**Hall sensor board for a scooter hub motor**

**Who needs it**
- Makers and repairers of electric scooters. The motor controller must know the rotor's position to time the phases. The board is sold bare, for new motors and as a spare.

**Goals**
- Three logic signals, 120 ± 10 electrical degrees apart. Each is low while a south pole faces its sensor.
- Supply 4.3 to 5.0 V, at most 30 mA. The controller has a 4.7 kilohm pull-up on each signal.
- Survives swapped supply wires and spikes from the phase wires, which share the cable.
- At most 3 g without cable, as only glue and cable ties hold it.

**What it fits into**
- Stator with 27 slots, 15 magnet pole pairs in the wheel rim, radial field.
- Each slot has a sensor recess centred 45 mm from the motor axis: 4.3 mm along the arc, 1.8 mm radially, 4 mm deep.
- End windings rise up to 10 mm above the recess mouths. The motor cover is 16 mm above the mouths.
- Free space over the windings: between 37 and 54 mm from the axis, within one 120° sector.
- Five stranded 26 AWG wires, about 0.5 mm over the bare strands, soldered on by the fitter.

**Environment**
- -20 to 100 °C, road vibration. Bare conductors must not touch windings or laminations.
- The fitter glues the sensors into their recesses, ties the board down and varnishes the joints.

**Volume and cost**
- 100,000 a year. A cheap product.

**Maker**
- A circuit board and assembly shop. Its placing line needs work at least 45 mm wide, with two free straight edges.

**Design reasoning**

**Which slots to use**

The sensors can only sit in slot recesses, which are 360 / 27 = 13.33° apart. With 15 pole pairs, one slot is 200 electrical degrees. Three slots are 600, which equals minus 120, and six slots are 1200, which equals plus 120. Six slots would spread the outer sensors over 160° of the stator, outside the 120° sector. Three slots put them 40° apart, 80° in all.

The recess, not the board, sets the final angle. A 4.1 mm body in a 4.3 mm recess can sit 0.1 mm off centre. At 45 mm radius that is 0.13°, or 1.9 electrical degrees, so two sensors can be wrong by 3.8 together.

**Reaching down past the windings**

The field must be read in the recesses, but the board has to lie over windings 10 mm high. Surface-mounted sensors on the board would sit far above the recesses. A flexible circuit with three tails would reach, at a higher price. A solid spacer block under the strip would weigh about 440 mm² x 12.2 mm x 1.4 g/cm³ = 7.5 g, over the limit by itself.

I use leaded Hall latches in the flat TO-92S package, 4.1 x 1.5 x 3.1 mm, standing on their own legs. The body starts 12.2 mm from the board. The flat face is tangent to the arc, so it reads the radial field, and the bevelled face looks outward at the magnets. A reversed sensor would invert its signal.

The legs are 0.4 mm square and bend enough to forgive a small misfit. Three copper legs, taken as cantilevers 12.2 mm long, give 3 x 3EI/L³ = 1.3 N/mm, so 0.3 mm of radial correction needs about 0.4 N.

**Spreading the legs**

The package has a 1.27 mm leg pitch. The leg's diagonal is 0.57 mm, so I want 0.8 mm holes for easy entry. At 1.27 mm pitch, with a 0.2 mm copper gap, the ring round each hole would be (1.27 - 0.2 - 0.8) / 2 = 0.135 mm, under the 0.15 mm I allow. The outer legs therefore fan out to a 2.35 mm pitch. This leaves room for lands 1.4 mm along the arc and 1.8 mm across it, with 0.95 mm between them.

The first 0.8 mm beside the body stays straight, because a bend closer than 0.76 mm can damage the package. The leg ends are parallel again where they enter the holes.

**Keeping the legs apart**

Bare legs would run beside windings and steel. Each of the nine gets a PTFE sleeve of 1.0 mm outside and 0.7 mm bore, 12.1 mm long. Heat-shrink tube would need a heating step, and PVC softens near a solder joint. The sleeve passes over the leg's diagonal with 0.13 mm to spare, and is too wide to enter the 0.8 mm hole. It is trapped between body and board, so it needs no fastening. One length serves all nine. The tube is bought extruded and sawn to length.

**An arc that nests**

A straight rectangular board would have to reach in to about 32 mm from the axis to take the outer legs, and the space begins at 37 mm. The board is an arc 67 mm long and 18.3 mm high.

Both long edges have the same 49.5 mm radius, shifted by 6.6 mm. The strip is thus 6.6 mm wide in the middle and narrower towards the ends, and copies stack in a panel every 6.6 mm plus room for the router. A concentric strip of the same middle width and height would need about 8.6 mm each. The inner corners are clipped.

The board is two-layer FR-4, drilled, plated, masked and routed. It is 1.0 mm thick. With 14.5 mm legs this leaves 1.3 mm stubs behind it for the joints; a 1.6 mm board would leave only 0.7 mm. The arcs stay in their panel on tabs at the straight ends, between rails with fiducials. The rails give the placing line its width and its two straight edges.

**Five wires without a connector**

A connector costs money and takes height under the cover. Five 0.7 mm plated holes take the wires: signals A and B in the left span, and C, ground and +5 V in the right. Each has a 2.0 mm land on the back with a solder bead 0.9 mm high, into which the fitter melts the wire.

The lands sit 0.3 mm outward from their holes. Centred on the holes, the copper of the leftmost would come within 0.26 mm of the inner edge; shifted, it keeps 0.55 mm.

**Surviving the cable**

The latches have open-collector outputs, which suit the controller's pull-ups: 5 V / 4.7 kilohm is about 1 mA. I specify a type that works from 3 V and stands a reversed supply.

For spikes, each channel gets a two-way suppressor to ground in a SOT-23 package, guarding its output and the supply. Clamp diodes to the two supply rails are the usual alternative, but they would conduct if the supply wires were swapped. The three suppressors lie in a row between the left and middle sensors, on the sensors' face, so one reflow pass does them all.

**Order of assembly**

1. Make and test the bare panel, then print paste, place the suppressors and reflow.
2. Spread the legs of each latch in a jig and slide on three sleeves, up to the body.
3. Insert the three sensors from the suppressors' side, bevelled faces outward.
4. Hold the bodies in a jig for radius, angle and height. Solder the legs from behind and bead the wire lands.
5. Break out the boards, clean them, and test each output at 5 V with both poles of a magnet.

**Check against the brief**

- Signal spacing: not yet shown. By position it is 120 with up to 3.8 electrical degrees of error from the recesses. A body as narrow as 3.9 mm would give 7.6, leaving 2.4 of the allowed 10 for the spread of the switching points. The spread is to be tested in a motor; if it is larger, the body width needs a tighter limit.
- Low under a south pole: to be tested on every board.
- Supply: met on the latch's rating, 3 x 8 mA = 24 mA against 30. Switching at 4.3 V is to be tested.
- Swapped wires and spikes: to be tested. I estimate a clamp at about 40 V, against a latch that must stand 60 V. A latch with a lower rating is no substitute.
- Mass: met. Board 0.80 g, latches 0.36 g, sleeves 0.10 g and beads 0.07 g; about 1.4 g with the suppressors, against 3 g.
- Recess: met, with 4.1 x 1.5 x 3.1 mm bodies in 4.3 x 1.8 x 4 mm.
- Height: met before the board is tied. With the bodies flush in their recesses, the 1.0 mm high suppressors stay 11.2 mm above the mouths, over the 10 mm windings; with the bodies pushed to the bottom, 0.9 mm deeper, they stay at 10.3 mm. The leg stubs reach 14.5 mm at most, under the cover at 16.
- Space over the windings: met. The board lies between 41.9 and 48.8 mm from the axis and spans 96°, within the 37 to 54 mm and 120° allowed.
- Wires: met on size. The 0.7 mm holes leave 0.1 mm all round a 0.5 mm bundle of strands, so a frayed end may not enter; the bead must then hold it alone, and that joint needs a pull test.
- Insulation: met on the legs, where sleeves cover about 99% between body and board. The suppressors' bare terminals and the solder in the wire holes also face the windings, and the ties pull the strip toward them; that gap, as little as 0.3 mm before tying, is to be tested with the board tied. The strip's sag under the ties must be worked out first; if it can close the gap, an insulating sheet must go under the strip.
- Temperature and vibration: to be tested with the sensors glued and the board tied.
- Placing line: met by the panel, which is 67 mm wide between its rails, against 45 mm; a loose arc, 18.3 mm high, would be too narrow.
- Cost and volume: not costed. At 100,000 boards a year, 900,000 sleeves must be slid on; the labour and part prices are to be worked out before release.

Some weak spots come from my own choices. There are no supply capacitors, because ceramic chips could crack when the thin strip is tied down; I rely on each latch's own regulator. This stays open until the signals are checked beside live phase wires; if they falter, capacitors with flexible terminations must be added. The nearest suppressor body is only about 0.3 mm from the inner edge, which is routed before the part is placed. Latches with legs under 14.25 mm (12.2 + 1.0 + 1.0, and 0.05 for the slant) would leave stubs shorter than 1 mm, so leg length goes into the purchase specification.

design.py (build123d, millimetres) builds the pieces and their assembly, and ends with product, the parts list, where each made piece names the folder of its shop programs. Its other words: joins: how the copies of a body hold; order: each copy with the way it comes from, and how far; stands: false if it is held, hung or bolted down; mounted: what a wall, door or bench holds; part_of: the larger machine; yearly: how many are made in a year; spec: the ratings, loads, sizes and flows of such a product.

FILE: design.py
"""Hall sensor board for a scooter hub motor: three latches on sleeved legs, on a curved circuit board."""
from math import atan2, degrees

from build123d import *


# Board: both long edges have one radius, so that the boards nest in their panel
LENGTH = 67
HEIGHT = 18.3
STRIP = 6.6  # width at the middle
R_EDGE = 49.5
THICK = 1.0
AXIS_HEIGHT = 48.5  # motor axis above the board's lowest point

# Places on the board: radii from the motor axis, angles from the middle sensor
SKEW = -1.3  # the board runs further past the right sensor than past the left
R_SENSOR = 45
SENSOR_PITCH = 40  # three of 27 stator slots: 600 = -120 electrical degrees with 15 pole pairs
SENSOR_ANGLES = (-SENSOR_PITCH, 0, SENSOR_PITCH)
HOLE_PITCH = 2.35
LEG_HOLE = 0.8
LEG_LAND = (1.4, 1.8)
R_WIRE = 44.2
WIRE_ANGLES = (-31.5, -8.5, 9.5, 20, 30.5)  # outputs A, B and C, ground, +5 V
WIRE_HOLE = 0.7  # for 26 AWG stranded wire
WIRE_RING = 1.0  # on the sensors' face
WIRE_LAND = 2.0  # on the back
LAND_SHIFT = 0.3  # outward from its hole, to keep the copper 0.5 from the edge
BEAD_HEIGHT = 0.9  # solder on each wire land
R_DIODE = 44.4
DIODE_MIDDLE, DIODE_PITCH = -19, 6
DIODE_ANGLES = (DIODE_MIDDLE - DIODE_PITCH, DIODE_MIDDLE, DIODE_MIDDLE + DIODE_PITCH)
DIODE_HEIGHT = 1.0  # SOT-23
DIODE_LAND = (1.4, 0.8)

# Hall latch: TO-92S, to fit the stator's recesses
BODY_WIDTH, BODY_THICK, BODY_HEIGHT = 4.1, 1.5, 3.1
BEVEL = 0.7
LEG = 0.4
LEG_PITCH = 1.27
LEG_LENGTH = 14.5
LEG_ROOT = 0.8  # left straight beside the body
STANDOFF = 12.2  # board to body

# Sleeve: light-wall PTFE sleeving, 22 AWG
SLEEVE_D = 1.0
SLEEVE_BORE = 0.7
SLEEVE_LENGTH = STANDOFF - 0.1  # drawn straight; the thin tube follows the bend at an outer leg's root

LEGS = (-1, 0, 1)  # supply, ground, output
FAN = degrees(atan2(HOLE_PITCH - LEG_PITCH, STANDOFF - LEG_ROOT))
UPRIGHT = Location((0, THICK, AXIS_HEIGHT), (90, 0, 0))


def place(radius, angle):
    """A place on the board, with x along the arc and y toward the motor axis."""
    return Rot(0, 0, angle + SKEW) * Pos(0, -radius)


def leg_foot(angle, leg):
    """Where a leg enters the upright board, with z up the leg's slant."""
    return UPRIGHT * place(R_SENSOR, angle) * Pos(leg * HOLE_PITCH, 0, THICK) * Rot(0, -leg * FAN, 0)


def make_board():
    """Origin on the motor axis; the sensors stand on the upper face."""
    with BuildPart() as board:
        with BuildSketch():
            with Locations((0, -AXIS_HEIGHT)):
                Rectangle(LENGTH, HEIGHT, align=(Align.CENTER, Align.MIN))
            with Locations((0, R_EDGE - AXIS_HEIGHT)):
                Circle(R_EDGE, mode=Mode.INTERSECT)
            with Locations((0, R_EDGE - AXIS_HEIGHT + STRIP)):
                Circle(R_EDGE, mode=Mode.SUBTRACT)
        extrude(amount=THICK)
        with Locations(*[place(R_SENSOR, angle) for angle in SENSOR_ANGLES]):
            with GridLocations(HOLE_PITCH, 0, len(LEGS), 1):
                Hole(LEG_HOLE / 2)
        with Locations(*[place(R_WIRE, angle) for angle in WIRE_ANGLES]):
            Hole(WIRE_HOLE / 2)
    return board.part


def make_hall_sensor():
    """Origin where the middle leg enters the board; the bevelled face looks along -y, at the magnets."""
    with BuildPart() as sensor:
        with BuildSketch(Plane.XY.offset(STANDOFF)) as section:
            Rectangle(BODY_WIDTH, BODY_THICK)
            chamfer(section.vertices().group_by(Axis.Y)[0], BEVEL)
        extrude(amount=BODY_HEIGHT)
        with BuildSketch(Plane.XZ):
            for leg in LEGS:
                path = [(leg * LEG_PITCH, STANDOFF), (leg * LEG_PITCH, STANDOFF - LEG_ROOT),
                        (leg * HOLE_PITCH, 0), (leg * HOLE_PITCH, STANDOFF - LEG_LENGTH)]
                Polygon(*[(x - LEG / 2, z) for x, z in path], *[(x + LEG / 2, z) for x, z in reversed(path)], align=None)
        extrude(amount=LEG / 2, both=True)
    return sensor.part


def make_sleeve():
    """Insulates one leg, trapped between body and board; a jig sets the sensor's height for soldering."""
    with BuildPart() as sleeve:
        with BuildSketch():
            Circle(SLEEVE_D / 2)
            Circle(SLEEVE_BORE / 2, mode=Mode.SUBTRACT)
        extrude(amount=SLEEVE_LENGTH / 2, both=True)
    return sleeve.part


def make_solder_bead():
    """Tins a wire land; the fitter melts the motor's wire into it."""
    with BuildPart() as bead:
        with BuildSketch(Plane.XZ):
            with BuildLine():
                TangentArc((0, BEAD_HEIGHT), (WIRE_LAND / 2, 0), tangent=(1, 0))
                Polyline((WIRE_LAND / 2, 0), (0, 0), (0, BEAD_HEIGHT))
            make_face()
        revolve(axis=Axis.Z)
    return bead.part


if __name__ == "__main__":
    board, hall_sensor, sleeve, solder_bead = make_board(), make_hall_sensor(), make_sleeve(), make_solder_bead()
    assembly = Compound(children=[
        UPRIGHT * board,  # Board-1
        *[leg_foot(angle, 0) * hall_sensor for angle in SENSOR_ANGLES],  # Hall sensor
        *[leg_foot(angle, leg) * Pos(0, 0, STANDOFF / 2) * sleeve for angle in SENSOR_ANGLES for leg in LEGS],  # Sleeve
        *[UPRIGHT * place(R_WIRE + LAND_SHIFT, angle) * Rot(180, 0, 0) * solder_bead for angle in WIRE_ANGLES],  # Solder bead
    ])

SENSORS = (1, 2, 3)
BEADS = [f"Solder bead-{n}" for n, _ in enumerate(WIRE_ANGLES, 1)]
product = {
    "name": "Hall sensor board",
    "yearly": 100000,
    "pieces": {
        # Green solder mask on both faces; the routed edges are bare, pale laminate
        "Board": {"folder": "board", "material": "FR4", "finish": "#2e7d5e plastic"},
        # Black epoxy on tinned copper legs, bought straight and spread in a jig before the sleeves go on
        "Hall sensor": {"bought": "bipolar Hall latch TO-92S, 5 V 8 mA max, open collector", "finish": "black plastic", "grams": 0.12},
        "Sleeve": {"folder": "sleeve", "material": "PTFE", "finish": "#dc3545 plastic"},
        # Flowed on with the leg joints; the solder that runs into the hole is left out
        "Solder bead": {"bought": "lead-free solder SAC305", "finish": "tin", "grams": 0.013},
    },
    "joins": [*[[f"Hall sensor-{n}", "Board-1", "solder"] for n in SENSORS], *[[bead, "Board-1", "solder"] for bead in BEADS]],
    "order": [
        {"put": ["Board-1"]},  # with its three suppressors reflowed, in one pass
        *[step for n, angle in zip(SENSORS, SENSOR_ANGLES) for step in (
            {"group": f"sleeved sensor {n}", "steps": [
                {"put": [f"Hall sensor-{n}"]},
                *[{"put": [f"Sleeve-{3 * n - 1 + leg}"], "from": -Plane(leg_foot(angle, leg)).z_dir, "travel": LEG_LENGTH + 1}
                  for leg in LEGS]]},
            {"put": [f"@sleeved sensor {n}"], "from": [0, -1, 0], "travel": 10})],
        {"put": BEADS, "from": [0, 1, 0], "travel": 5},
    ],
    "stands": False,
    "mounted": ["Board-1"],  # the fitter ties it to the stator, and also glues the sensors into their recesses
    "part_of": "scooter hub motor",
    "spec": {"volts": 5, "watts": 0.12, "size": [LENGTH, LEG_LENGTH + BODY_HEIGHT, HEIGHT]},  # three latches at 8 mA
}
